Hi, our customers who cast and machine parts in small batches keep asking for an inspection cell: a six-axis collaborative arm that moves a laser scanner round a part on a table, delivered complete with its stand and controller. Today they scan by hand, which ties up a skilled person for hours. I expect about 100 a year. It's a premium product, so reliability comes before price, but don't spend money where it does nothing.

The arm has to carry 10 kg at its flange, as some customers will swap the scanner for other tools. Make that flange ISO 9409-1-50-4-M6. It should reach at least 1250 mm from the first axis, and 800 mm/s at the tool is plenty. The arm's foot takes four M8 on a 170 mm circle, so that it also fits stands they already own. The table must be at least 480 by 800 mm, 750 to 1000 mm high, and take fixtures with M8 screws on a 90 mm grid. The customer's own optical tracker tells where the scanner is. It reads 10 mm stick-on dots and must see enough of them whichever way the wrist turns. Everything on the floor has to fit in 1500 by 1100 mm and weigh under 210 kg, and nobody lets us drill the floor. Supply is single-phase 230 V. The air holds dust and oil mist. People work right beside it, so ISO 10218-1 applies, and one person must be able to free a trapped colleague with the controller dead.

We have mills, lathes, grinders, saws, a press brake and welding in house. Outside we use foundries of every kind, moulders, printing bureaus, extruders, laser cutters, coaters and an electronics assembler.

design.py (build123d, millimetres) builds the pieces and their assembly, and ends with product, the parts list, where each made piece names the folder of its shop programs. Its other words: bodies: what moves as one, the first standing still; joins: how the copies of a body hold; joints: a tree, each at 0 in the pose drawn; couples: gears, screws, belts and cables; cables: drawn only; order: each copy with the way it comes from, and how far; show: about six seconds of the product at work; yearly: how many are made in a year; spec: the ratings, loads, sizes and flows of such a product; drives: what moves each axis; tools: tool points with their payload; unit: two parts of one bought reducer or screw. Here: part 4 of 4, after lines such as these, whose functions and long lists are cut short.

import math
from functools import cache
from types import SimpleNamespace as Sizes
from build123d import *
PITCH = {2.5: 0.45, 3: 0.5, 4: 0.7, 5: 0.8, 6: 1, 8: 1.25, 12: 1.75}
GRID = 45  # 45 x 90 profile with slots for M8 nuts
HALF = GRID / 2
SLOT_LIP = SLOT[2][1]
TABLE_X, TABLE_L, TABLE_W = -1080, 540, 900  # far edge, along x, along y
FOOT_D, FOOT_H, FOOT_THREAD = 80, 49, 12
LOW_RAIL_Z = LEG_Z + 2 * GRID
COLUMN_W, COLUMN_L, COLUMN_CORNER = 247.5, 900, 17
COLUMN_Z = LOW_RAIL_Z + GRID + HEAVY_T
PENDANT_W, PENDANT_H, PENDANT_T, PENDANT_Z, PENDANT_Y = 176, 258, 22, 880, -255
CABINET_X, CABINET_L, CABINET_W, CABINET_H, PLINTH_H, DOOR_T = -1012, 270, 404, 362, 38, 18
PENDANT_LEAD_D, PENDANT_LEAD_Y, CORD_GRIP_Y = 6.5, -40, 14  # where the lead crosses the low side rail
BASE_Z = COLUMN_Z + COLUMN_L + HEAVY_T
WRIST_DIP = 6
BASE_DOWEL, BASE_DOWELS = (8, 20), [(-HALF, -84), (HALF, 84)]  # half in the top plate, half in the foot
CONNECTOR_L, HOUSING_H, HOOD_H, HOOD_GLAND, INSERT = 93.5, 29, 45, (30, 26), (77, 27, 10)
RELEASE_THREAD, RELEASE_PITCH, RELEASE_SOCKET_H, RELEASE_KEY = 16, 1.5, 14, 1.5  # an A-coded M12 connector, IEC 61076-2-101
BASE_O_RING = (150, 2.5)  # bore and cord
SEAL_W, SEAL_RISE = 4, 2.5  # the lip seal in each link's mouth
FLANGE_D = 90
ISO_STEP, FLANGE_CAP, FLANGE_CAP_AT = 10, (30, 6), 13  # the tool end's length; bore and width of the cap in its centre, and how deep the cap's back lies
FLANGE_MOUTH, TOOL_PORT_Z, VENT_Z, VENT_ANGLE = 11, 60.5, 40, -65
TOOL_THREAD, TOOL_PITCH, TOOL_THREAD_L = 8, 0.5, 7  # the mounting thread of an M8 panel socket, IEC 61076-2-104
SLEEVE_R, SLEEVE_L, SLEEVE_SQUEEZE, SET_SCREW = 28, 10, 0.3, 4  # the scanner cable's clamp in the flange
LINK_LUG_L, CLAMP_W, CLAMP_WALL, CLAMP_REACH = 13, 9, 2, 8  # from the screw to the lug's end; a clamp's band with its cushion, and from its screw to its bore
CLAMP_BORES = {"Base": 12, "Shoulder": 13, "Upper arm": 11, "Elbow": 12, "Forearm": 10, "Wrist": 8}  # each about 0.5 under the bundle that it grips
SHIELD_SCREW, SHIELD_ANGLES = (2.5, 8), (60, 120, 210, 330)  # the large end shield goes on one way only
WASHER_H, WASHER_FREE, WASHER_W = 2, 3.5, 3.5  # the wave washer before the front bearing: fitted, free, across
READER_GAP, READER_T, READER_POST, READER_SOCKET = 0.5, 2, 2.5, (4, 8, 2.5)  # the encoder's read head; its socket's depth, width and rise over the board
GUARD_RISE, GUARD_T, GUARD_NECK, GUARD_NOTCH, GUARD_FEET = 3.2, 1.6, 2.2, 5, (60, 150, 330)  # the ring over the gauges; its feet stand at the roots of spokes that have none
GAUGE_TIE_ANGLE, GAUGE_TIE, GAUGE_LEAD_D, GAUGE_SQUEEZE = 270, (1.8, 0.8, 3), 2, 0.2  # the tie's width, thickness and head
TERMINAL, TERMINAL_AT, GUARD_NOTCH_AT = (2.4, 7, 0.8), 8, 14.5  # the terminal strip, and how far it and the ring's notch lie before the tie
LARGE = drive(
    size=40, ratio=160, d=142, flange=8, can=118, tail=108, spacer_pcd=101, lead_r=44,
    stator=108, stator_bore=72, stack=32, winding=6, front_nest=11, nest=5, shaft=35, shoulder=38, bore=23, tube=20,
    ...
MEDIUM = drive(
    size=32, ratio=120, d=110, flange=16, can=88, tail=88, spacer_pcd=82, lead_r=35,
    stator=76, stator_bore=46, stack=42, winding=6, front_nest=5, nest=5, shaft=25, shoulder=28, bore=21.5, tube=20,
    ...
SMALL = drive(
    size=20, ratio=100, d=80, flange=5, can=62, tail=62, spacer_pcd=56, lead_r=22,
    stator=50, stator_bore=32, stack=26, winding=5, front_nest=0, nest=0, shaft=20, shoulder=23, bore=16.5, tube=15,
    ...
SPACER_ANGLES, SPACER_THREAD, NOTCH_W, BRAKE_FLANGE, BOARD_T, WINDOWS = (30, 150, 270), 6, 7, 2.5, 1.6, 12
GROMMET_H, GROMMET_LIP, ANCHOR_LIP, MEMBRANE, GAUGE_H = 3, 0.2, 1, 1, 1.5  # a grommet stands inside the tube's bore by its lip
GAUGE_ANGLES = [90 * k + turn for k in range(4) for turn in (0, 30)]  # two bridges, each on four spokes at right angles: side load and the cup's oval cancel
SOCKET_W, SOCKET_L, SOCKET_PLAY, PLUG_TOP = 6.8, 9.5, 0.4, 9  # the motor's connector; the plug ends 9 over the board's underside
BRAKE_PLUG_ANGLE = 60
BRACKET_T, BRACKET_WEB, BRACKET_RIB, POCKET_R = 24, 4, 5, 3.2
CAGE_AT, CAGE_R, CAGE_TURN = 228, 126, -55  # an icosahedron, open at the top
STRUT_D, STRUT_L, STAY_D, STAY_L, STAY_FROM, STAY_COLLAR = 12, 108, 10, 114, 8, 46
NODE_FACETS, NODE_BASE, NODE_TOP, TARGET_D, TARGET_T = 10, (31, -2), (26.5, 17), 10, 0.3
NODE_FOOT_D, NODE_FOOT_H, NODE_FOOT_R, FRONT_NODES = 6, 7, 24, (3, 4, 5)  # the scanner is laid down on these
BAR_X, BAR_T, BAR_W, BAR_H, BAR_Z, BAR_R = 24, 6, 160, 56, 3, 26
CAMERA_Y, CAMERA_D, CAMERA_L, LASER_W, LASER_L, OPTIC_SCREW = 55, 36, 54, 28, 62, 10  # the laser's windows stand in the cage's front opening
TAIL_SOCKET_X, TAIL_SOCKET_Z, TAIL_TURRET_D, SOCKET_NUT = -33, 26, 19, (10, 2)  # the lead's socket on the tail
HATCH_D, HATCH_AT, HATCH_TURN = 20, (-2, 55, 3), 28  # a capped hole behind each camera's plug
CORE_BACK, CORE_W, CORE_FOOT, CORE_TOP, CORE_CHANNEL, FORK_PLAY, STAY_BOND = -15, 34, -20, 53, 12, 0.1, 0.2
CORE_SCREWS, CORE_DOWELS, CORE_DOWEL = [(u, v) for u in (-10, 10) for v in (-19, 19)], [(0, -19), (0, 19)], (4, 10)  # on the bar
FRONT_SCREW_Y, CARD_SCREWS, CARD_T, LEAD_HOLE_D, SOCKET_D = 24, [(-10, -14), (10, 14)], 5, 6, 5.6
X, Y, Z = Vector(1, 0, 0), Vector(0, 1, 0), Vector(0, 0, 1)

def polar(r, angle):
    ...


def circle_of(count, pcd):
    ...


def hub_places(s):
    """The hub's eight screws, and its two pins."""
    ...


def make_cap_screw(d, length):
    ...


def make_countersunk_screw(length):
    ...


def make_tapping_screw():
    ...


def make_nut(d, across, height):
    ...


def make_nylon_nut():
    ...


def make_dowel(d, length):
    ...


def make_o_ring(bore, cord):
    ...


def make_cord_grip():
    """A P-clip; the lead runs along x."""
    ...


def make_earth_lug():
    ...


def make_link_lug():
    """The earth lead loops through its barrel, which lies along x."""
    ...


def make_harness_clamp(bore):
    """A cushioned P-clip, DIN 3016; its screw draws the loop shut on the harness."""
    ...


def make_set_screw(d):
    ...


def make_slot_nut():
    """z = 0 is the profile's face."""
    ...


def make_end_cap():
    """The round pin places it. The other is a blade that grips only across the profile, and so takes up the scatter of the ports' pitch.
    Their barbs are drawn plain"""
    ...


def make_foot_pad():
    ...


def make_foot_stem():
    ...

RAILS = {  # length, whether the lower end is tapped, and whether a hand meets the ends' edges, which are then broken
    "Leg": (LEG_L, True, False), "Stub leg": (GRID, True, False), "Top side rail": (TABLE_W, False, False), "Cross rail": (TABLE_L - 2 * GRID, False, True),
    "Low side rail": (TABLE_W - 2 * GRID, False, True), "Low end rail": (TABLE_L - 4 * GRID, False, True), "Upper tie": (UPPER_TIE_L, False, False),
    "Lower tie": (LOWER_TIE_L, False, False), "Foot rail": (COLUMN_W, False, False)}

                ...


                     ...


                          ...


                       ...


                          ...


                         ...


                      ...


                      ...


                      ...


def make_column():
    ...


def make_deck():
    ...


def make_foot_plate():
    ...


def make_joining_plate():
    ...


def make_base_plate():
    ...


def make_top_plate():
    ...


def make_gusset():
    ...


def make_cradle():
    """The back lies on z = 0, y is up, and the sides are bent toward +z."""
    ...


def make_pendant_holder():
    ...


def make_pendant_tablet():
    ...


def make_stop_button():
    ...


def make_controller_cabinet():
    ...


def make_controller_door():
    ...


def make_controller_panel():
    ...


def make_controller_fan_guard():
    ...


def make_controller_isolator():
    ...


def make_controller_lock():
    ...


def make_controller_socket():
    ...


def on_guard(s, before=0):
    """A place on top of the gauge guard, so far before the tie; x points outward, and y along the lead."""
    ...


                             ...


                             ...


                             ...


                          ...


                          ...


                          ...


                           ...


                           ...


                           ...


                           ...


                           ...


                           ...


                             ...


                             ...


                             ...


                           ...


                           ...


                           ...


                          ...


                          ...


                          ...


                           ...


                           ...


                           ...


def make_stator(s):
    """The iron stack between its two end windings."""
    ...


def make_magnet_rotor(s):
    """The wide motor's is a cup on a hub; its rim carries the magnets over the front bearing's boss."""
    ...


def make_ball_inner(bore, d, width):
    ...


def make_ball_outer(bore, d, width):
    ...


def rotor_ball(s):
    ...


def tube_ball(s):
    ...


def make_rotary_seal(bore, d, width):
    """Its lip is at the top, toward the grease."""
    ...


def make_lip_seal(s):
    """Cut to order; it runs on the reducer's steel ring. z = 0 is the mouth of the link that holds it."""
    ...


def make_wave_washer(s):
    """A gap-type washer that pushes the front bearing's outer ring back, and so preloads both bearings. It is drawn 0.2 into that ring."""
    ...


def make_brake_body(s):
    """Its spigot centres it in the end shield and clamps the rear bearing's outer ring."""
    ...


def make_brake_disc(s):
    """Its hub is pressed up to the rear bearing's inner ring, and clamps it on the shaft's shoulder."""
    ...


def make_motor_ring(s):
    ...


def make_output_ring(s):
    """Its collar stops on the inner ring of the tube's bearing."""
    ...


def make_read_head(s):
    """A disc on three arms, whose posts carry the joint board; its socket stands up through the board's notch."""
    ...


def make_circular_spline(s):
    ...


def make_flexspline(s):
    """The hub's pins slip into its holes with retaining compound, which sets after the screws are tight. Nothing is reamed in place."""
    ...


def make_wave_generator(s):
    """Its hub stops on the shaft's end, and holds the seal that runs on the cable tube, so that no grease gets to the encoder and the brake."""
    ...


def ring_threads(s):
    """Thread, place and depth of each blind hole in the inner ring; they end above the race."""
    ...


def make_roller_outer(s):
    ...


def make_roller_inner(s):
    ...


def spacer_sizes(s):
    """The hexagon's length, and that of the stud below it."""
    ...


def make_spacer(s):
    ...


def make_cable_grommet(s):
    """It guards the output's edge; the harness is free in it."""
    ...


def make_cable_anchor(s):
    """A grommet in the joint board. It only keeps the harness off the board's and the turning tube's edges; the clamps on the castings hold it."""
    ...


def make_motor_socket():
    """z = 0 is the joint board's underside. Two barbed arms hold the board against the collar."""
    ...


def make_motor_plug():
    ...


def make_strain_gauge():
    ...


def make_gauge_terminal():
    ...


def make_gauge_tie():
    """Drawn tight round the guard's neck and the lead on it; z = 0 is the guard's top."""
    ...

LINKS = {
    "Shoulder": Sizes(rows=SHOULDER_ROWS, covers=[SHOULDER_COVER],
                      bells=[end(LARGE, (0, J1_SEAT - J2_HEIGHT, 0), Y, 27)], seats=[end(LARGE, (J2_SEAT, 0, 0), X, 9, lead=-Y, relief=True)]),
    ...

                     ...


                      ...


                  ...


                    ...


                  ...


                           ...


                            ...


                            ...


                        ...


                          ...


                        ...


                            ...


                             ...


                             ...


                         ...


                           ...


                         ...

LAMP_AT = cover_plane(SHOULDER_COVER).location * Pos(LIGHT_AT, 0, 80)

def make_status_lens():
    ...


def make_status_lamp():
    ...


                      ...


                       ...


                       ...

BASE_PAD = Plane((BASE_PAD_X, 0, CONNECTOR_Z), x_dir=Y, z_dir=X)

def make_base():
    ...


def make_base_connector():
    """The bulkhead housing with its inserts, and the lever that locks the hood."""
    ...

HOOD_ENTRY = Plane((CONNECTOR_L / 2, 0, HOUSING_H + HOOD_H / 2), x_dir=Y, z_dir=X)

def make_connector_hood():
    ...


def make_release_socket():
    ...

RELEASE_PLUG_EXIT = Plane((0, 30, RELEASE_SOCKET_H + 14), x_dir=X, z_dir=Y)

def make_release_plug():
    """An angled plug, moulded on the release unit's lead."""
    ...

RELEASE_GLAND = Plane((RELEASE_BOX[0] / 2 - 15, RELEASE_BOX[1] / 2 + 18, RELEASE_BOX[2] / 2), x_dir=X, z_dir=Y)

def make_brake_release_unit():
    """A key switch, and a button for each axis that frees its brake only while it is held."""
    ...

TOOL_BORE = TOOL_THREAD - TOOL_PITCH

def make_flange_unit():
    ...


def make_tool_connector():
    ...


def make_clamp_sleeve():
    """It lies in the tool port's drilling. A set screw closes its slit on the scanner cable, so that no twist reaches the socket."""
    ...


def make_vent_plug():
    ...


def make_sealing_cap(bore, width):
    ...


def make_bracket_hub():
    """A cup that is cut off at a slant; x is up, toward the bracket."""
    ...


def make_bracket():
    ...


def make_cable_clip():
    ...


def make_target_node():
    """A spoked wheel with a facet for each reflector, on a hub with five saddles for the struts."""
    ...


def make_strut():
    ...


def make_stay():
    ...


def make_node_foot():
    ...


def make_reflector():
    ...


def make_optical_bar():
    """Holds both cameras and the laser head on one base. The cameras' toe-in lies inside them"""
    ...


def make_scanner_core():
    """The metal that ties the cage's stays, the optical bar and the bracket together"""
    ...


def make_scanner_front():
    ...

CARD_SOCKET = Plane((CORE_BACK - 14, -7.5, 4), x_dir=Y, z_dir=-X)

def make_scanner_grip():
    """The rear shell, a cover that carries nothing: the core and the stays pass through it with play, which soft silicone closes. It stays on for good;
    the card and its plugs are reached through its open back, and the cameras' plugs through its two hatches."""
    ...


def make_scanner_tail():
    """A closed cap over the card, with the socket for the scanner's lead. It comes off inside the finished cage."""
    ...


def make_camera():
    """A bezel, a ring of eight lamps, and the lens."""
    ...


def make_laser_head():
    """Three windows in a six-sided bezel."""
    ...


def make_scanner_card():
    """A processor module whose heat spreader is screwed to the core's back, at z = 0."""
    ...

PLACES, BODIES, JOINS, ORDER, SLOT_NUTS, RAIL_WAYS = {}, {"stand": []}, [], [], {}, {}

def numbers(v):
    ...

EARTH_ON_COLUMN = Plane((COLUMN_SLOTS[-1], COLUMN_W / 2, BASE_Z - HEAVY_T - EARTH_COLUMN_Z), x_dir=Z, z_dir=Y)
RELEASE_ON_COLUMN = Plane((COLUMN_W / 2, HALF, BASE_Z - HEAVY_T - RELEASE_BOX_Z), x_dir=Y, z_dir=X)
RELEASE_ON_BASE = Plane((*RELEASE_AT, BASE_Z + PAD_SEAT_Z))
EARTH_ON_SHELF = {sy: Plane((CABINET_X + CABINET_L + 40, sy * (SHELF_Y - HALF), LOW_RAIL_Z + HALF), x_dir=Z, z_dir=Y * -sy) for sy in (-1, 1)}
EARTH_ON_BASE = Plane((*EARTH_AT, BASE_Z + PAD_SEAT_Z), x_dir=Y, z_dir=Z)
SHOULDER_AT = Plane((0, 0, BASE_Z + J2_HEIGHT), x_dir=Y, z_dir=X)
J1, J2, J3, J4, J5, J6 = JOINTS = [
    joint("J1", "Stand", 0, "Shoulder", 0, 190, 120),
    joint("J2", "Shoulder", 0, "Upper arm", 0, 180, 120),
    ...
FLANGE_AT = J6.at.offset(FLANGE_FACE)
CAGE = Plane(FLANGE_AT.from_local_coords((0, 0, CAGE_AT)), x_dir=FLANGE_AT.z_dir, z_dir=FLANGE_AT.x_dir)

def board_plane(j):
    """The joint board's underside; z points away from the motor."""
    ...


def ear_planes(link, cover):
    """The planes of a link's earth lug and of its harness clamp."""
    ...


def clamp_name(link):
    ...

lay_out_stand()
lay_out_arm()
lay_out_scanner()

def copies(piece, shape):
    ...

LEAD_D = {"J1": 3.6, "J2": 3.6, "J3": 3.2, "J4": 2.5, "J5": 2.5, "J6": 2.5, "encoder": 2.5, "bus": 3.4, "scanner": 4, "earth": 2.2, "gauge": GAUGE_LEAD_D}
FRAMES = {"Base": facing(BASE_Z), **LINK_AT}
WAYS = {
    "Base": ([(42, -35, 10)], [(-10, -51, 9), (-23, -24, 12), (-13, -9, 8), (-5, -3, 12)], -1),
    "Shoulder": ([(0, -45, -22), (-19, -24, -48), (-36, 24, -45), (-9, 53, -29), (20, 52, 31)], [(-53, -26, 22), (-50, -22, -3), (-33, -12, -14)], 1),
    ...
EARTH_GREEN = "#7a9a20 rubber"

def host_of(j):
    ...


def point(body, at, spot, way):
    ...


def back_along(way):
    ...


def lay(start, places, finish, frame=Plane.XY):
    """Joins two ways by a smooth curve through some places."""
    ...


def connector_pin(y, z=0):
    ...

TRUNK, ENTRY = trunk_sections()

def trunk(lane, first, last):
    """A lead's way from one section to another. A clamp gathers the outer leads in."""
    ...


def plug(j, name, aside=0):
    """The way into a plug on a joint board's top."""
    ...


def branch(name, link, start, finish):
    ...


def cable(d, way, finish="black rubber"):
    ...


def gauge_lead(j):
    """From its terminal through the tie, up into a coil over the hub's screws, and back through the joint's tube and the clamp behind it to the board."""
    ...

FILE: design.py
def joint_leads(j, before):
    s, rear, link = j.s, board_plane(j), host_of(j)
    ends = {j.name: [point(j.host, rear, (0, s.socket_r, PLUG_TOP), -Z)],
            j.name + " encoder": [point(j.host, rear, (1 + READER_SOCKET[0] / 2 - s.tail / 2, 0, BOARD_T + READER_SOCKET[2]), -Z)], j.name + " bus in": plug(j, "bus_in")}
    if j is J1:
        feeds = [connector_pin(32), connector_pin(0, -6), connector_pin(16, -6)]
    else:
        bus = back_along(plug(before, "bus_out"))
        if before is not J3:  # J3 and J4 share the elbow
            bus = branch(before.name + " bus out", host_of(before), bus, trunk("bus", ENTRY[host_of(before)], ENTRY[link] + 1))
        feeds = [trunk(j.name, 0, ENTRY[link] + 1), trunk(j.name + " encoder", 0, ENTRY[link] + 1), bus]
    kinds = ((j.name, "orange"), ("encoder", "green"), ("bus", "grey"))
    out = [cable(LEAD_D[kind], branch(name, link, feed, end), colour + " rubber") for (kind, colour), feed, (name, end) in zip(kinds, feeds, ends.items())]
    out += [cable(GAUGE_LEAD_D, gauge_lead(j), "white rubber"),
            cable(2, [point(j.host, j.at, (*polar(s.socket_r + 0.5, BRAKE_PLUG_ANGLE), z), Z) for z in (s.board, s.shield - BRAKE_FLANGE)], "red rubber")]
    core = round(LEAD_D[j.name] / 2.4, 1)
    for (u, v), finish in zip(circle_of(4, 1.5 * core), ["orange rubber"] * 3 + [EARTH_GREEN]):  # the stator's own three phases and earth, to the socket
        out.append(cable(core, [point(j.host, rear, (-u, s.socket_r + v, -SOCKET_L), -Z),
                                *(point(j.host, j.at, (u, s.lead_r - 1.5 + v, z), Z) for z in (s.rear, s.stator_end - s.winding))], finish))
    gauges = [point(j.output, j.turned, (*polar(s.window_pcd / 2, a), s.web + GAUGE_H + 0.3), (*polar(1, a + 90), 0))
              for a in sorted(GAUGE_ANGLES, key=lambda a: (a - GAUGE_TIE_ANGLE) % 360)]
    rise = [point(j.output, Plane(j.turned.location * on_guard(s, GUARD_NOTCH_AT + along).location), (0, 0, z), way)
            for along, z, way in ((0, -1.2, Z + Y / 3), (-GUARD_NOTCH / 2 - 0.5, TERMINAL[2], Y))]
    for way in [*zip(gauges, gauges[1:]), (gauges[-1], *rise)]:  # the bridges' wires, from gauge to gauge and up to the terminal
        out.append(cable(0.6, list(way), "white rubber"))
    return out


def earth_leads():
    """One lead runs from the base connector through the lug of each link, and passes the link's clamp on its way there and back."""
    out, way = [], []
    for before, link in zip(WAYS, LINKS):
        lug = [point(link.lower(), ear_planes(link, LINKS[link].covers[0])[0], (LINK_LUG_L, 0, 2), -X)]
        onward = trunk("earth", ENTRY[before] if way else 0, ENTRY[link] + 1)
        out.append(cable(LEAD_D["earth"], branch(link + " earth in", link, branch(before + " earth out", before, way, onward) if way else onward, lug), EARTH_GREEN))
        way = back_along(lug)
    return out


def harness():
    out = [lead for j, before in zip(JOINTS, [None, *JOINTS]) for lead in joint_leads(j, before)] + earth_leads()
    for u, colour in ((-0.7, "red"), (0.7, "black")):
        out.append(cable(1.2, back_along(plug(J2, "light", u)) + [point("shoulder", Plane(SHOULDER_AT.location * LAMP_AT), (u, 0, -4), Z)], colour + " rubber"))
    port = [point("flange", J6.at, (0, y, TOOL_PORT_Z), Y) for y in (SLEEVE_R - SLEEVE_L, FLANGE_D / 2 - 1 - TOOL_THREAD_L)]
    out.append(cable(LEAD_D["scanner"], lay(trunk("scanner", 0, len(TRUNK)), [(-1, 2, 56)], port, J6.at), "blue rubber"))
    socket = [point("stand", RELEASE_ON_BASE, (0, 0, -9), Z)]  # the release cores and the 24 V pair leave the bus lead for their socket
    out.append(cable(2.4, branch("release", "Base", back_along(plug(J1, "bus_in", 5)), socket), "grey rubber"))
    far, x = -BRACKET_T / 2 - 3, TAIL_SOCKET_X
    out.append(cable(4, [point("flange", J6.at, (0, FLANGE_D / 2 + 11, TOOL_PORT_Z), Y), point("flange", CAGE, (8 - CAGE_AT, -77, 18), (1, 0, 1)),
                           point("flange", CAGE, (48 - CAGE_AT, far - 4, 80), (1, 0.5, 2)), point("flange", CAGE, (80 - CAGE_AT, far - 1, 152), (1, 0.3, 0.7)),
                           *(point("flange", Plane(PLACES["Cable clip"][0]), (u, 0, 7), X) for u in (-10, 10)),
                           point("flange", CAGE, (176 - CAGE_AT, far, 134), (1, -0.3, -1)), point("flange", CAGE, (x - 3, far - 1, 88), (0.2, 0, -1)),
                           point("flange", CAGE, (x, 0, TAIL_SOCKET_Z + 12), -Z)]))
    card = [point("flange", Plane(CAGE.location * CARD_SOCKET.location), (0, 0, 0), -Z)]  # the socket's pigtail has slack for taking the tail off
    out.append(cable(2.5, lay([point("flange", CAGE, (x, 0, TAIL_SOCKET_Z - TOOL_THREAD_L), -Z)], [(-34, 6, -4), (-44, 10, -21), (-56, 1, -20), (-52, -7, -5)], card, CAGE)))
    for side, z, socket in ((-1, -5, CAMERA_Y), (1, -5, CAMERA_Y), (1, -1, 0)):  # from the card's edges, round the core, to the cameras and the laser
        way = [((CORE_BACK - CARD_T + 1, 14 * side, z), Y * side), ((CORE_BACK + 5, 23 * side, z), X)]
        way += [((BAR_X - 8, (socket - SOCKET_D / 2) * side, BAR_Z), Y * side)] if socket else [((BAR_X - 18, 25, BAR_Z), X), ((BAR_X - 7, 15, BAR_Z), -Y), ((BAR_X - 7, SOCKET_D / 2, BAR_Z), -Y)]
        out.append(cable(2.5, [point("flange", CAGE, *station) for station in way]))
    out.append(cable(4, lay([point("stand", EARTH_ON_BASE, (22, 0, 3), X)], [(86, 135, 42), (90, 152, -12)], [point("stand", EARTH_ON_COLUMN, (22, 0, 3), -X)], FRAMES["Base"]), EARTH_GREEN))
    release = [[point("stand", Plane(at.location * end.location), (0, 0, 0), way)] for at, end, way in ((RELEASE_ON_BASE, RELEASE_PLUG_EXIT, Z), (RELEASE_ON_COLUMN, RELEASE_GLAND, -Z))]
    out.append(cable(5, lay(release[0], [(100, 135, 62), (126, 157, -10), (134, 125, -48), (140, 70, -62)], release[1], FRAMES["Base"])))
    floor, back, h, low = Plane.XY, CABINET_X + CABINET_L - 8, COLUMN_W / 2, COLUMN_Z + 5
    for lug in EARTH_ON_SHELF.values():
        out.append(cable(4, [point("stand", lug, (22, 0, 3), X), point("stand", floor, (back, lug.origin.Y + 3 * lug.z_dir.Y, LOW_RAIL_Z + GRID + 28), -X)], EARTH_GREEN))
    hood = [point("stand", Plane(Pos(0, 0, BASE_Z) * BASE_PAD.location * HOOD_ENTRY.location), (0, 0, HOOD_GLAND[1]), Z)]
    out.append(cable(16, hood + [point("stand", floor, spot, way) for spot, way in (
        ((152, 114, BASE_Z + 15), (0.05, 1, -1)), ((154, 131, BASE_Z - 26), -Z), ((165, 110, BASE_Z - 300), -Z), ((160, 90, 640), -Z), ((140, 216, LOW_RAIL_Z + 80), -Z),
        ((60, 216, LOW_RAIL_Z), -X), ((-470, 216, LOW_RAIL_Z + 10), (-1, 0, 0.3)), ((-555, 198, LOW_RAIL_Z + GRID + 13), (-1, -0.4, 0.1)),
        ((back, 80, LOW_RAIL_Z + GRID + 12), -X))]))
    over = LOW_RAIL_Z + GRID + PENDANT_LEAD_D / 2 + 1
    out.append(cable(PENDANT_LEAD_D, [point("stand", floor, spot, way) for spot, way in (
        ((-25, PENDANT_Y + 12, PENDANT_Z - 20), -Z), ((-28, -200, 790), (0, 1, -1)), ((-HALF, -150, 766), (0, 1, -0.4)), ((-HALF, 7 - h, 720), -Z), ((-HALF, 7 - h, low + 40), -Z),
        ((-HALF, -h - 28, low), -Y), ((-55, -h - 58, low), -X), ((-200, -h - 58, low), -X), ((-290, -100, LOW_RAIL_Z + GRID), (-1, 0.6, -0.6)),
        ((-380, PENDANT_LEAD_Y, LOW_RAIL_Z + 20), -X), *(((TABLE_X + TABLE_L - x, PENDANT_LEAD_Y, over), -X) for x in (0, GRID)), ((back, PENDANT_LEAD_Y, over + 6), -X))]))
    return out


if __name__ == "__main__":
    assembly = Compound(children=[
        *copies("Leg", make_leg()),  # Leg
        *copies("Foot plate", make_foot_plate()),  # Foot plate
        *copies("Foot stem", make_foot_stem()),  # Foot stem
        *copies("Foot pad", make_foot_pad()),  # Foot pad
        *copies("Lock nut M12", make_nut(12, 18, 6)),  # Lock nut M12
        *copies("Low end rail", make_low_end_rail()),  # Low end rail
        *copies("Low side rail", make_low_side_rail()),  # Low side rail
        *copies("Cross rail", make_cross_rail()),  # Cross rail
        *copies("Gusset", make_gusset()),  # Gusset
        *copies("Slot nut", make_slot_nut()),  # Slot nut
        *copies("Cord grip", make_cord_grip()),  # Cord grip
        *copies("Top side rail", make_top_side_rail()),  # Top side rail
        *copies("End cap", make_end_cap()),  # End cap
        *copies("Stub leg", make_stub_leg()),  # Stub leg
        *copies("Lower tie", make_lower_tie()),  # Lower tie
        *copies("Foot rail", make_foot_rail()),  # Foot rail
        *copies("Joining plate", make_joining_plate()),  # Joining plate
        *copies("Base plate", make_base_plate()),  # Base plate
        *copies("Column", make_column()),  # Column
        *copies("Upper tie", make_upper_tie()),  # Upper tie
        *copies("Deck", make_deck()),  # Deck
        *copies("Top plate", make_top_plate()),  # Top plate
        *copies("Dowel 8x20", make_dowel(*BASE_DOWEL)),  # Dowel 8x20
        *copies("Cradle", make_cradle()),  # Cradle

        *copies("Pendant holder", make_pendant_holder()),  # Pendant holder
        *copies("Pendant tablet", make_pendant_tablet()),  # Pendant tablet
        *copies("Stop button", make_stop_button()),  # Stop button
        *copies("Controller cabinet", make_controller_cabinet()),  # Controller cabinet
        *copies("Controller door", make_controller_door()),  # Controller door
        *copies("Controller panel", make_controller_panel()),  # Controller panel
        *copies("Controller socket", make_controller_socket()),  # Controller socket
        *copies("Controller fan guard", make_controller_fan_guard()),  # Controller fan guard
        *copies("Controller isolator", make_controller_isolator()),  # Controller isolator
        *copies("Controller lock", make_controller_lock()),  # Controller lock
        *copies("Brake release unit", make_brake_release_unit()),  # Brake release unit
        *copies("Earth lug", make_earth_lug()),  # Earth lug
        *copies("Base", make_base()),  # Base
        *copies("Base O-ring", make_o_ring(*BASE_O_RING)),  # Base O-ring
        *copies("Base connector", make_base_connector()),  # Base connector
        *copies("Base connector hood", make_connector_hood()),  # Base connector hood
        *copies("Release socket", make_release_socket()),  # Release socket
        *copies("Release plug", make_release_plug()),  # Release plug
        *copies("Base band", make_base_band()),  # Base band
        *copies("Motor housing 40", make_motor_housing_40()),  # Motor housing 40
        *copies("End shield 40", make_end_shield_40()),  # End shield 40
        *copies("Stator 40", make_stator(LARGE)),  # Stator 40
        *copies("Shaft seal 40", make_rotary_seal(LARGE.shaft, LARGE.seal_d, LARGE.seal_w)),  # Shaft seal 40
        *copies("Wave washer 40", make_wave_washer(LARGE)),  # Wave washer 40
        *copies("Brake body 40", make_brake_body(LARGE)),  # Brake body 40
        *copies("Circular spline 40", make_circular_spline(LARGE)),  # Circular spline 40
        *copies("Roller outer ring 40", make_roller_outer(LARGE)),  # Roller outer ring 40
        *copies("Rotor shaft 40", make_rotor_shaft_40()),  # Rotor shaft 40
        *copies("Magnet rotor 40", make_magnet_rotor(LARGE)),  # Magnet rotor 40
        *copies("Brake disc 40", make_brake_disc(LARGE)),  # Brake disc 40
        *copies("Motor encoder ring 40", make_motor_ring(LARGE)),  # Motor encoder ring 40
        *copies("Wave generator 40", make_wave_generator(LARGE)),  # Wave generator 40
        *copies("Flexspline 40", make_flexspline(LARGE)),  # Flexspline 40
        *copies("Roller inner ring 40", make_roller_inner(LARGE)),  # Roller inner ring 40
        *copies("Torque sensor 40", make_torque_sensor_40()),  # Torque sensor 40
        *copies("Cable tube 40", make_cable_tube_40()),  # Cable tube 40
        *copies("Cable grommet 40", make_cable_grommet(LARGE)),  # Cable grommet 40
        *copies("Encoder hub 40", make_encoder_hub_40()),  # Encoder hub 40
        *copies("Read head 40", make_read_head(LARGE)),  # Read head 40
        *copies("Hub pin 8x16", make_dowel(*LARGE.hub_pin)),  # Hub pin 8x16
        *copies("Tube bearing inner 20", make_ball_inner(*tube_ball(LARGE))),  # Tube bearing inner 20
        *copies("Tube bearing outer 20", make_ball_outer(*tube_ball(LARGE))),  # Tube bearing outer 20
        *copies("Tube seal 20", make_rotary_seal(LARGE.tube, *LARGE.tube_seal)),  # Tube seal 20
        *copies("Cable anchor 20", make_cable_anchor(LARGE)),  # Cable anchor 20
        *copies("Output encoder ring 40", make_output_ring(LARGE)),  # Output encoder ring 40
        *copies("Ball inner ring 40", make_ball_inner(*rotor_ball(LARGE))),  # Ball inner ring 40
        *copies("Ball outer ring 40", make_ball_outer(*rotor_ball(LARGE))),  # Ball outer ring 40
        *copies("Strain gauge", make_strain_gauge()),  # Strain gauge
        *copies("Gauge guard 40", make_gauge_guard_40()),  # Gauge guard 40
        *copies("Gauge terminal", make_gauge_terminal()),  # Gauge terminal
        *copies("Gauge tie", make_gauge_tie()),  # Gauge tie
        *copies("Spacer 40", make_spacer(LARGE)),  # Spacer 40
        *copies("Joint board 40", make_joint_board_40()),  # Joint board 40
        *copies("Motor socket", make_motor_socket()),  # Motor socket
        *copies("Motor plug", make_motor_plug()),  # Motor plug
        *copies("Dowel 6x10", make_dowel(6, 10)),  # Dowel 6x10
        *copies("Shoulder", make_shoulder()),  # Shoulder
        *copies("Lip seal 40", make_lip_seal(LARGE)),  # Lip seal 40
        *copies("Upper arm", make_upper_arm()),  # Upper arm
        *copies("Lip seal 32", make_lip_seal(MEDIUM)),  # Lip seal 32
        *copies("Elbow", make_elbow()),  # Elbow
        *copies("Motor housing 32", make_motor_housing_32()),  # Motor housing 32
        *copies("End shield 32", make_end_shield_32()),  # End shield 32
        *copies("Stator 32", make_stator(MEDIUM)),  # Stator 32
        *copies("Shaft seal 32", make_rotary_seal(MEDIUM.shaft, MEDIUM.seal_d, MEDIUM.seal_w)),  # Shaft seal 32
        *copies("Wave washer 32", make_wave_washer(MEDIUM)),  # Wave washer 32
        *copies("Brake body 32", make_brake_body(MEDIUM)),  # Brake body 32
        *copies("Circular spline 32", make_circular_spline(MEDIUM)),  # Circular spline 32
        *copies("Roller outer ring 32", make_roller_outer(MEDIUM)),  # Roller outer ring 32
        *copies("Rotor shaft 32", make_rotor_shaft_32()),  # Rotor shaft 32
        *copies("Magnet rotor 32", make_magnet_rotor(MEDIUM)),  # Magnet rotor 32
        *copies("Brake disc 32", make_brake_disc(MEDIUM)),  # Brake disc 32
        *copies("Motor encoder ring 32", make_motor_ring(MEDIUM)),  # Motor encoder ring 32
        *copies("Wave generator 32", make_wave_generator(MEDIUM)),  # Wave generator 32
        *copies("Flexspline 32", make_flexspline(MEDIUM)),  # Flexspline 32
        *copies("Roller inner ring 32", make_roller_inner(MEDIUM)),  # Roller inner ring 32
        *copies("Torque sensor 32", make_torque_sensor_32()),  # Torque sensor 32
        *copies("Cable tube 32", make_cable_tube_32()),  # Cable tube 32
        *copies("Cable grommet 32", make_cable_grommet(MEDIUM)),  # Cable grommet 32
        *copies("Encoder hub 32", make_encoder_hub_32()),  # Encoder hub 32
        *copies("Read head 32", make_read_head(MEDIUM)),  # Read head 32
        *copies("Hub pin 6x14", make_dowel(*MEDIUM.hub_pin)),  # Hub pin 6x14
        *copies("Output encoder ring 32", make_output_ring(MEDIUM)),  # Output encoder ring 32
        *copies("Ball inner ring 32", make_ball_inner(*rotor_ball(MEDIUM))),  # Ball inner ring 32
        *copies("Ball outer ring 32", make_ball_outer(*rotor_ball(MEDIUM))),  # Ball outer ring 32
        *copies("Gauge guard 32", make_gauge_guard_32()),  # Gauge guard 32
        *copies("Spacer 32", make_spacer(MEDIUM)),  # Spacer 32
        *copies("Joint board 32", make_joint_board_32()),  # Joint board 32
        *copies("Elbow band", make_elbow_band()),  # Elbow band
        *copies("Motor housing 20", make_motor_housing_20()),  # Motor housing 20
        *copies("End shield 20", make_end_shield_20()),  # End shield 20
        *copies("Stator 20", make_stator(SMALL)),  # Stator 20
        *copies("Shaft seal 20", make_rotary_seal(SMALL.shaft, SMALL.seal_d, SMALL.seal_w)),  # Shaft seal 20
        *copies("Wave washer 20", make_wave_washer(SMALL)),  # Wave washer 20
        *copies("Brake body 20", make_brake_body(SMALL)),  # Brake body 20
        *copies("Circular spline 20", make_circular_spline(SMALL)),  # Circular spline 20
        *copies("Roller outer ring 20", make_roller_outer(SMALL)),  # Roller outer ring 20
        *copies("Rotor shaft 20", make_rotor_shaft_20()),  # Rotor shaft 20
        *copies("Magnet rotor 20", make_magnet_rotor(SMALL)),  # Magnet rotor 20
        *copies("Brake disc 20", make_brake_disc(SMALL)),  # Brake disc 20
        *copies("Motor encoder ring 20", make_motor_ring(SMALL)),  # Motor encoder ring 20
        *copies("Wave generator 20", make_wave_generator(SMALL)),  # Wave generator 20
        *copies("Flexspline 20", make_flexspline(SMALL)),  # Flexspline 20
        *copies("Roller inner ring 20", make_roller_inner(SMALL)),  # Roller inner ring 20
        *copies("Torque sensor 20", make_torque_sensor_20()),  # Torque sensor 20
        *copies("Cable tube 20", make_cable_tube_20()),  # Cable tube 20
        *copies("Cable grommet 20", make_cable_grommet(SMALL)),  # Cable grommet 20
        *copies("Encoder hub 20", make_encoder_hub_20()),  # Encoder hub 20
        *copies("Read head 20", make_read_head(SMALL)),  # Read head 20
        *copies("Hub pin 4x10", make_dowel(*SMALL.hub_pin)),  # Hub pin 4x10
        *copies("Tube bearing inner 15", make_ball_inner(*tube_ball(SMALL))),  # Tube bearing inner 15
        *copies("Tube bearing outer 15", make_ball_outer(*tube_ball(SMALL))),  # Tube bearing outer 15
        *copies("Tube seal 15", make_rotary_seal(SMALL.tube, *SMALL.tube_seal)),  # Tube seal 15
        *copies("Cable anchor 15", make_cable_anchor(SMALL)),  # Cable anchor 15
        *copies("Output encoder ring 20", make_output_ring(SMALL)),  # Output encoder ring 20
        *copies("Ball inner ring 20", make_ball_inner(*rotor_ball(SMALL))),  # Ball inner ring 20
        *copies("Ball outer ring 20", make_ball_outer(*rotor_ball(SMALL))),  # Ball outer ring 20
        *copies("Gauge guard 20", make_gauge_guard_20()),  # Gauge guard 20
        *copies("Spacer 20", make_spacer(SMALL)),  # Spacer 20
        *copies("Joint board 20", make_joint_board_20()),  # Joint board 20
        *copies("Dowel 4x8", make_dowel(4, 8)),  # Dowel 4x8
        *copies("Forearm", make_forearm()),  # Forearm
        *copies("Lip seal 20", make_lip_seal(SMALL)),  # Lip seal 20
        *copies("Wrist", make_wrist()),  # Wrist
        *copies("Wrist band", make_wrist_band()),  # Wrist band
        *copies("Flange unit", make_flange_unit()),  # Flange unit
        *copies("Tool connector", make_tool_connector()),  # Tool connector
        *copies("Clamp sleeve", make_clamp_sleeve()),  # Clamp sleeve
        *copies("Set screw M4x4", make_set_screw(SET_SCREW)),  # Set screw M4x4
        *copies("Vent plug", make_vent_plug()),  # Vent plug
        *copies("Flange cap", make_sealing_cap(*FLANGE_CAP)),  # Flange cap
        *copies("Link earth lug", make_link_lug()),  # Link earth lug
        *copies("Harness clamp", make_harness_clamp(CLAMP_BORES["Upper arm"])),  # Harness clamp
        *copies("Harness clamp 13", make_harness_clamp(CLAMP_BORES["Shoulder"])),  # Harness clamp 13
        *copies("Harness clamp 12", make_harness_clamp(CLAMP_BORES["Base"])),  # Harness clamp 12
        *copies("Harness clamp 10", make_harness_clamp(CLAMP_BORES["Forearm"])),  # Harness clamp 10
        *copies("Harness clamp 8", make_harness_clamp(CLAMP_BORES["Wrist"])),  # Harness clamp 8
        *copies("Shoulder cover", make_shoulder_cover()),  # Shoulder cover
        *copies("Shoulder gasket", make_shoulder_gasket()),  # Shoulder gasket
        *copies("Status lens", make_status_lens()),  # Status lens
        *copies("Status lamp", make_status_lamp()),  # Status lamp
        *copies("Lower arm cover", make_lower_arm_cover()),  # Lower arm cover
        *copies("Lower arm gasket", make_lower_arm_gasket()),  # Lower arm gasket
        *copies("Upper arm cover", make_upper_arm_cover()),  # Upper arm cover
        *copies("Upper arm gasket", make_upper_arm_gasket()),  # Upper arm gasket
        *copies("Elbow cover", make_elbow_cover()),  # Elbow cover
        *copies("Elbow gasket", make_elbow_gasket()),  # Elbow gasket
        *copies("Forearm cover", make_forearm_cover()),  # Forearm cover
        *copies("Forearm gasket", make_forearm_gasket()),  # Forearm gasket
        *copies("Wrist cover", make_wrist_cover()),  # Wrist cover
        *copies("Wrist gasket", make_wrist_gasket()),  # Wrist gasket
        *copies("Dowel 6x20", make_dowel(6, 20)),  # Dowel 6x20
        *copies("Sealing cap", make_sealing_cap(HATCH_D, 4)),  # Sealing cap
        *copies("Bracket hub", make_bracket_hub()),  # Bracket hub
        *copies("Bracket", make_bracket()),  # Bracket
        *copies("Cable clip", make_cable_clip()),  # Cable clip
        *copies("Optical bar", make_optical_bar()),  # Optical bar
        *copies("Scanner core", make_scanner_core()),  # Scanner core
        *copies("Dowel 4x10", make_dowel(*CORE_DOWEL)),  # Dowel 4x10
        *copies("Scanner grip", make_scanner_grip()),  # Scanner grip
        *copies("Camera", make_camera()),  # Camera
        *copies("Laser head", make_laser_head()),  # Laser head
        *copies("Scanner card", make_scanner_card()),  # Scanner card
        *copies("Tapping screw", make_tapping_screw()),  # Tapping screw
        *copies("Scanner front", make_scanner_front()),  # Scanner front
        *copies("Scanner tail", make_scanner_tail()),  # Scanner tail
        *copies("Socket nut", make_nut(TOOL_THREAD, *SOCKET_NUT)),  # Socket nut
        *copies("Stay", make_stay()),  # Stay
        *copies("Target node", make_target_node()),  # Target node
        *copies("Reflector", make_reflector()),  # Reflector
        *copies("Node foot", make_node_foot()),  # Node foot
        *copies("Strut", make_strut()),  # Strut
        *copies("Lock nut M4", make_nylon_nut()),  # Lock nut M4
        *copies("Countersunk screw M8x25", make_countersunk_screw(25)),  # Countersunk screw M8x25
        *copies("Screw M8x20", make_cap_screw(8, 20)),  # Screw M8x20
        *copies("Screw M8x14", make_cap_screw(8, 14)),  # Screw M8x14
        *copies("Countersunk screw M8x20", make_countersunk_screw(20)),  # Countersunk screw M8x20
        *copies("Screw M8x25", make_cap_screw(8, 25)),  # Screw M8x25
        *copies("Screw M4x12", make_cap_screw(4, 12)),  # Screw M4x12
        *copies("Screw M2.5x8", make_cap_screw(*SHIELD_SCREW)),  # Screw M2.5x8
        *copies("Screw M2.5x10", make_cap_screw(2.5, 10)),  # Screw M2.5x10
        *copies("Screw M3x8", make_cap_screw(3, 8)),  # Screw M3x8
        *copies("Screw M4x8", make_cap_screw(4, 8)),  # Screw M4x8
        *copies("Screw M5x65", make_cap_screw(5, 65)),  # Screw M5x65
        *copies("Screw M4x80", make_cap_screw(4, 80)),  # Screw M4x80
        *copies("Screw M3x45", make_cap_screw(3, 45)),  # Screw M3x45
        *copies("Screw M5x80", make_cap_screw(5, 80)),  # Screw M5x80
        *copies("Screw M6x25", make_cap_screw(6, 25)),  # Screw M6x25
        *copies("Screw M6x16", make_cap_screw(6, 16)),  # Screw M6x16
        *copies("Screw M4x70", make_cap_screw(4, 70)),  # Screw M4x70
        *copies("Screw M5x25", make_cap_screw(5, 25)),  # Screw M5x25
        *copies("Screw M3x55", make_cap_screw(3, 55)),  # Screw M3x55
        *copies("Screw M4x18", make_cap_screw(4, 18)),  # Screw M4x18
        *copies("Screw M6x20", make_cap_screw(6, 20)),  # Screw M6x20
        *copies("Screw M3x12", make_cap_screw(3, 12)),  # Screw M3x12
        *copies("Screw M3x10", make_cap_screw(3, 10)),  # Screw M3x10
        *copies("Screw M4x40", make_cap_screw(4, 40)),  # Screw M4x40
    ])

BLUE, WHITE, GREEN, BLACK = "#4a88a3 anodised", "#eef0f3 paint", "#5fae2e paint", "#1c1c1e plastic"
BLACK_ALLOY, STEEL, ALLOY, CASTING = "#242527 anodised", "steel", "aluminium 6061-T6", "aluminium A356"


def made(names, material, finish):
    return {n: {"folder": n.lower().replace(" ", "_"), "material": material, "finish": finish} for n in names}


def bought(what, finish, grams, material="steel", **more):
    return {"bought": what, "finish": finish, "grams": grams, "material": material, **more}


def thread(d, spot, z0, z1, male=False, pitch=None):
    return {"male": male, "d": d, "pitch": pitch or PITCH[d], "from": [*spot, z0], "to": [*spot, z1]}


def cartridge_pieces(s):
    n, g, (length, stud) = s.size, s.grams, spacer_sizes(s)
    reducer, roller = f"strain wave reducer size {n}, {s.ratio}:1", f"crossed roller bearing {s.roller_bore} x {s.d} x {s.roller_w + 1}, rollers of {s.roller}"
    motor, brake = f"frameless servo motor {s.stator} x {s.stack + 2 * s.winding}, stack {s.stack}, potted, {s.motor_nm} Nm", f"spring-applied brake 24 V, {s.brake_nm} Nm"
    ball = f"ball bearing {s.ball}, {s.shaft} x {s.ball_d} x {s.ball_w}" if s is LARGE else f"BEARING {s.ball}"
    guide = "ball bearing {}, {} x {} x {}".format(s.tube_ball[0], *tube_ball(s))
    encoder = f"dual absolute encoder 5 V for motor and output, inductive, battery-backed multi-turn, bores {s.hub_d - 1} and {s.tube}"
    top, (waves, t, newtons) = s.roller_top + 1, s.waves
    return {
        **made([f"Motor housing {n}", f"End shield {n}"], ALLOY, "aluminium"), **made([f"Rotor shaft {n}", f"Encoder hub {n}", f"Cable tube {n}"], "alloy steel 42CrMo4", STEEL),
        **made([f"Torque sensor {n}"], "aluminium 7075-T6", "aluminium"), **made([f"Gauge guard {n}"], "PA12", BLACK),
        **made([f"Joint board {n}"], "FR4", "green plastic"),
        f"Stator {n}": bought(motor, "copper", g["stator"]), f"Magnet rotor {n}": bought(motor, "blackened steel", g["rotor"]),
        f"Ball inner ring {n}": bought(ball, STEEL, g["ball"]), f"Ball outer ring {n}": bought(ball, STEEL, g["ball"]),
        f"Tube bearing inner {s.tube}": bought(guide, STEEL, s.tube / 8), f"Tube bearing outer {s.tube}": bought(guide, STEEL, s.tube / 8),
        f"Brake body {n}": bought(brake, "zinc steel", g["brake"]), f"Brake disc {n}": bought(brake, "blackened steel", g["disc"]),
        f"Circular spline {n}": bought(reducer, "blackened steel", g["spline"]), f"Wave generator {n}": bought(reducer, STEEL, g["cam"]),
        f"Flexspline {n}": bought(reducer, STEEL, g["flex"], threads=[thread(s.hub[0], p, s.boss_top, s.spline_top - 2) for p in hub_places(s)[0]]),
        "Hub pin {}x{}".format(*s.hub_pin): bought("hardened dowel pin ISO 8734, {} x {}".format(*s.hub_pin), STEEL, round(0.0062 * s.hub_pin[0] ** 2 * s.hub_pin[1], 1)),
        f"Roller outer ring {n}": bought(roller, STEEL, g["outer"]),
        f"Roller inner ring {n}": bought(roller, STEEL, g["inner"], threads=[thread(d, p, top, top - depth) for d, p, depth in ring_threads(s)]),
        f"Read head {n}": bought(encoder, BLACK, n // 2, "FR4"), f"Motor encoder ring {n}": bought(encoder, "blackened steel", s.shaft),
        f"Output encoder ring {n}": bought(encoder, "blackened steel", s.tube // 2),
        f"Shaft seal {n}": bought(f"rotary shaft seal {s.shaft} x {s.seal_d} x {s.seal_w}", "black rubber", 2, "rubber NBR"),
        f"Tube seal {s.tube}": bought("rotary shaft seal {} x {} x {}".format(s.tube, *s.tube_seal), "black rubber", 1, "rubber NBR"),
        f"Lip seal {n}": bought(f"rotary lip seal {s.d} x {s.d + 2 * SEAL_RISE:g} x {SEAL_W}", "black rubber", 5, "rubber NBR"),
        f"Wave washer {n}": bought(f"gap-type wave washer for a bore of {s.ball_d}, {waves} waves, {t} thick, {WASHER_FREE} high when free, {newtons} N at {WASHER_H}",
                                   STEEL, round(0.075 * s.ball_d * t, 1), "spring steel", flexible=True),
        f"Cable grommet {n}": bought(f"edge grommet for a bore of {s.tube_bore}", "black rubber", 1, "rubber NBR"),
        f"Cable anchor {s.tube}": bought(f"cable grommet for a hole of {s.tube + 1}", "black rubber", 1, "rubber NBR"),
        f"Spacer {n}": bought(f"hexagon spacer M2.5 x {length:g}, male and female", "zinc steel", 3,
                              threads=[thread(2.5, (0, 0), 0, -stud, True), thread(2.5, (0, 0), length, length - SPACER_THREAD)])}


CONTROLLER, PENDANT, FOOT = "robot controller 230 V 2 kW with six servo amplifiers, 24 V supply and contacts that short the motors' windings without power", "tablet teach pendant 24 V with stop button", "levelling foot M12, pad 80"
MOTOR_CONNECTOR = "wire-to-wire connector, 4 poles 600 V 8.5 A, keyed and latched"
ROBOT_CONNECTOR = "heavy-duty connector size 16B, keyed and sealed: earth, two modules of 12 poles 250 V 10 A, and signal modules of 36 and 25"
RELEASE_CONNECTOR = "M12 panel socket and angled plug, 8 poles 30 V 2 A, keyed and sealed"
OPTIC_THREADS = [thread(3, (u, 0), 0, 7) for u in (-OPTIC_SCREW, OPTIC_SCREW)]
COVERS = ("Shoulder", "Lower arm", "Upper arm", "Elbow", "Forearm", "Wrist")
PIECES = {
    **made([*RAILS, "Column"], "aluminium 6063-T6", BLUE), **made(["Deck", "Foot plate", "Joining plate", "Base plate", "Top plate"], ALLOY, BLUE),
    **made(["Gusset"], "aluminium A380", "#4a88a3 paint"), **made(["Cradle"], "steel DC01", "#b4b8bc paint"),
    **made(["Base"], CASTING, "#3a3b3e paint"), **made(LINKS, CASTING, WHITE), **made([c + " cover" for c in COVERS], "PA12", WHITE),
    **made([c + " gasket" for c in COVERS], "foam", "black rubber"), **made(["Base band", "Elbow band", "Wrist band"], "PA12", GREEN),
    **made(["Status lens"], "PA12", "#5fae2e plastic"), **made(["Flange unit", "Bracket hub", "Bracket", "Optical bar", "Scanner core"], ALLOY, BLACK_ALLOY),
    **made(["Target node", "Scanner front", "Scanner grip", "Scanner tail"], "PA12", BLACK),
    **cartridge_pieces(LARGE), **cartridge_pieces(MEDIUM), **cartridge_pieces(SMALL),
    **{n: {"bought": "ISO4762 " + n.split()[-1]} for n in PLACES if n.startswith("Screw")},
    **{n: {"bought": "ISO10642 " + n.split()[-1]} for n in PLACES if n.startswith("Countersunk")},
    "Tapping screw": {"bought": "TAPPING 2.9x13"}, "Lock nut M4": {"bought": "ISO10511 M4"}, "Lock nut M12": {"bought": "ISO4035 M12"},
    **{n: {"bought": "ISO2338 " + n.split()[-1]} for n in PLACES if n.startswith("Dowel")}, "Status lamp": {"bought": "LED 5"},
    "Base O-ring": {"bought": "ORING {}x{}".format(*BASE_O_RING)},
    "Sealing cap": bought(f"sealing end cap {HATCH_D} x 4", "black rubber", 2, "rubber NBR"),
    "Flange cap": bought("sealing end cap {} x {}".format(*FLANGE_CAP), "black rubber", 5, "rubber NBR"),
    "Set screw M4x4": {"bought": "ISO4026 M4x4"},
    "Clamp sleeve": bought(f"slit cable clamping sleeve {LEAD_D['scanner']} x {TOOL_BORE - 0.1:g} x {SLEEVE_L}", "black rubber", 0.4, "TPU"),
    "Gauge terminal": bought("bondable solder terminal strip, 7 pads", "#c08a30 plastic", 0.03, "FR4"),
    "Gauge tie": bought(f"cable tie {GAUGE_TIE[0]} wide", "#e8e6dc plastic", 0.05, "PA6"),
    "Cord grip": bought(f"P-clip cable clamp for {PENDANT_LEAD_D}, hole M8", "zinc steel", 6),
    "Earth lug": bought("toothed ring lug M8 for 4 mm2", "zinc steel", 3, "copper"),
    "Link earth lug": bought("toothed ring lug M4 for two leads of 1.5 mm2", "zinc steel", 1, "copper"),
    **{clamp_name(link): bought(f"cushioned P-clip DIN 3016, {bore} x {CLAMP_W}, hole M4", "zinc steel", 5) for link, bore in CLAMP_BORES.items()},
    "Motor socket": bought(MOTOR_CONNECTOR, BLACK, 1, "PA6 V0"), "Motor plug": bought(MOTOR_CONNECTOR, BLACK, 1, "PA6 V0"),
    "Node foot": bought(f"self-adhesive rubber bumper {NODE_FOOT_D} x {NODE_FOOT_H}", "black rubber", 0.2, "rubber NBR"),
    "Slot nut": bought("T-slot nut M8", "zinc steel", 17, threads=[thread(8, (0, 0), -SLOT_LIP, -12)]),
    "End cap": bought("profile end cap 45 x 90", "#45474a plastic", 14, "PA6"),
    "Foot pad": bought(FOOT, "black rubber", 150, "PA6"), "Foot stem": bought(FOOT, "zinc steel", 70, threads=[thread(FOOT_THREAD, (0, 0), 32, 85, True)]),
    "Pendant holder": bought(PENDANT, "#2a2b2d plastic", 900, "PC-ABS"), "Pendant tablet": bought(PENDANT, "#303134 plastic", 550, "PC-ABS"),
    "Stop button": bought(PENDANT, "#d42020 plastic", 30, "PC"),
    "Controller cabinet": bought(CONTROLLER, "#2f3032 paint", 17500), "Controller door": bought(CONTROLLER, "#5a5c5f paint", 2100),
    "Controller panel": bought(CONTROLLER, "#2f3032 paint", 50), "Controller fan guard": bought(CONTROLLER, "blackened steel", 60),
    "Controller isolator": bought(CONTROLLER, BLACK, 120, "PA6"), "Controller lock": bought(CONTROLLER, "chrome", 40), "Controller socket": bought(CONTROLLER, "zinc steel", 80),
    "Base connector": bought(ROBOT_CONNECTOR, "#3a3b3e paint", 330, "aluminium"), "Base connector hood": bought(ROBOT_CONNECTOR, "#3a3b3e paint", 380, "aluminium"),
    "Brake release unit": bought("brake release unit 24 V 1 A, with lead-acid battery, fuse, key switch, six hold-to-run buttons and the label 'Prop the arm first'", "#2f3032 plastic", 950, "PC-ABS"),
    "Release socket": bought(RELEASE_CONNECTOR, "chrome", 16, "brass", threads=[thread(RELEASE_THREAD, (0, 0), 0, -9, True, RELEASE_PITCH)]),
    "Release plug": bought(RELEASE_CONNECTOR, BLACK, 15, "PA6"),
    "Tool connector": bought("M8 panel socket with seal, 8 poles, keyed, mounting thread M8 x 0.5", "chrome", 6, "brass",
                             threads=[thread(TOOL_THREAD, (0, 0), 0, -TOOL_THREAD_L, True, TOOL_PITCH)]),
    "Socket nut": bought("panel nut M8 x 0.5", "chrome", 0.6, "brass", threads=[thread(TOOL_THREAD, (0, 0), 0, SOCKET_NUT[1], pitch=TOOL_PITCH)]),
    "Vent plug": bought("membrane vent plug M5 with seal", "chrome", 3, "stainless steel", threads=[thread(5, (0, 0), 0, -3, True)]),
    "Strain gauge": bought("shear strain gauge 1 kOhm, one arm of a bridge", "#c08a30 plastic", 0.03, "polyimide"),
    "Cable clip": bought("self-adhesive cable clip", BLACK, 1.5, "PA6"),
    "Strut": bought(f"carbon fibre tube {STRUT_D} x 1, {STRUT_L} long", BLACK, 6, "carbon fibre"),
    "Stay": bought(f"carbon fibre tube {STAY_D} x 1, {STAY_L} long", BLACK, 4, "carbon fibre"),
    "Reflector": bought(f"self-adhesive retroreflective target {TARGET_D}", "#8c8f94 plastic", 0.05, "PET"),
    "Camera": bought("machine vision camera 5 V with lens and light ring", "#5c6470 paint", 130, "aluminium", threads=OPTIC_THREADS),
    "Laser head": bought("blue line laser projector 5 V, class 2M, three windows", "#6a6d72 paint", 70, "aluminium", threads=OPTIC_THREADS),
    "Scanner card": bought("image processor module 24 V 8 W", "green plastic", 25, "FR4")}


def hinge(name, on, moves, j, **more):
    return {"name": name, "type": "hinge", "on": on, "moves": moves, "at": numbers(j.at.from_local_coords((0, 0, j.s.race_z if more else 0))), "axis": numbers(j.at.z_dir), **more}


CHAIN = ["stand", "shoulder", "upper arm", "elbow", "forearm", "wrist", "flange"]
product = {
    "name": "Cobot scanning cell",
    "yearly": 100,
    "pieces": PIECES,
    "bodies": BODIES,
    "joins": JOINS,
    # The ranges are the bare arm's. In the cell the controller's safety zones stop J2, J3 and J5 short of the stand and the cage
    "joints": [*(hinge(j.name, on, moves, j, range=[-j.limit - WRIST_DIP * (j is J5), j.limit - WRIST_DIP * (j is J5)]) for j, on, moves in zip(JOINTS, CHAIN, CHAIN[1:])),
               *(hinge(j.name + " rotor", j.host, j.name + " rotor", j) for j in JOINTS)],
    "couples": [{"follows": j.name + " rotor", "drive": j.name, "ratio": j.s.ratio * (1 if j is J3 else -1),
                 "between": [j.copies["Wave generator"], j.copies["Flexspline"]], "unit": True} for j in JOINTS],
    # Rated torque is the motor's times the ratio at 70% efficiency; the peak is the amplifier's limit.
    "drives": [{"joint": j.name, "by": [j.copies["Stator"], j.copies["Magnet rotor"]], "rated": j.s.rated, "peak": j.s.peak, "speed": j.speed, "brake": True} for j in JOINTS],
    "tools": [{"on": "Flange unit-1", "at": numbers(FLANGE_AT.origin), "payload_kg": 10}],
    # Rails, all from the controller, which holds the six servo amplifiers
    #   motor power, three phases of 0 to 200 V and earth for each axis: J1 and J2 4 A (9 A peak) on 4 x 0.75 mm2, J3 2.4 A (6 A) on 4 x 0.5 mm2,
    #     J4 to J6 0.7 A (1.7 A) on 4 x 0.25 mm2; each amplifier's lead runs from the base connector to its motor's plug, and its earth core on to the stator's iron;
    #   5 V, 0.15 A, for each axis: three screened pairs (supply, serial data, 3.6 V from the controller's battery) from its own amplifier to its read head,
    #     so that both angles come at the current loop's rate, and the turns are counted through a stop and with the mains off;
    #   earth: the robot cable's core to the connector's shell and so to the base, a lead of 1.5 mm2 from there through a lug on shoulder, upper arm, elbow,
    #     forearm and wrist (their seats are bare, and earth the motor housings), a lead of 4 mm2 from the base to the column,
    #     and one from the controller's earth stud to each of its shelf rails;
    #   24 V, 2.2 A for 0.3 s to lift the brakes and then 12 V, 1.3 A, with two RS-485 pairs, one for each safety channel: the bus lead from the base connector through
    #     the six joint boards; each reads its two strain bridges (screened gauge lead) and switches its brake (brake lead, 0.5 A at most); J2's also drives the status lamp;
    #   24 V, 1 A, from the battery of the brake release unit: its lead to the release socket, and from there one core of the bus lead to each brake.
    #     With its key turned, a brake is free as long as its button is held, with the controller stopped, off or unplugged.
    #     Without power the controller's contacts short the motors' windings through the robot cable, so that the arm sinks slowly.
    #     With the mains on they are open, and a freed arm drops, so the isolator is turned off first;
    #   24 V, 0.5 A, with Ethernet: the scanner cable to the tool connector, the scanner lead to its card, and 5 V from there to cameras and laser;
    #   24 V, 0.5 A: the pendant's lead. The stop button's two contacts start a stop of category 1 (IEC 60204-1): the amplifiers ramp the axes down,
    #     the boards close the brakes while the motors still hold, and a safety timer then cuts torque and bus. When the mains fail, the DC link feeds the same stop.
    "cables": harness(),
    # The leads are drawn in before each link is closed, and their contacts are then pushed into the plugs' housings; the cage is glued
    # in a jig all at once. The order has neither
    "order": ORDER,
    "show": [{"move": {"J1": 0, "J2": 0, "J3": -25, "J4": 0, "J5": 50, "J6": 0}, "seconds": 1.2},
             {"move": {"J1": -32, "J2": -12, "J3": -32, "J4": 30, "J5": 55, "J6": -110}, "seconds": 1.4},
             {"move": {"J1": 18, "J2": -20, "J3": -38, "J4": -30, "J5": 45, "J6": 120}, "seconds": 2},
             {"move": {"J1": 0, "J2": 0, "J3": 0, "J4": 0, "J5": 0, "J6": 0}, "seconds": 1.6}],
    # The mass is the arm's 40 kg, the scanner's 1.5 and the controller's 20, with estimates of 1 for the bracket, 1.5 for the pendant and 120 for the stand.
    "spec": {"grams": 184000, "volts": 230, "mates": [["Flange unit-1", "PCD 50"], ["Base-1", "PCD 170"]]},
}
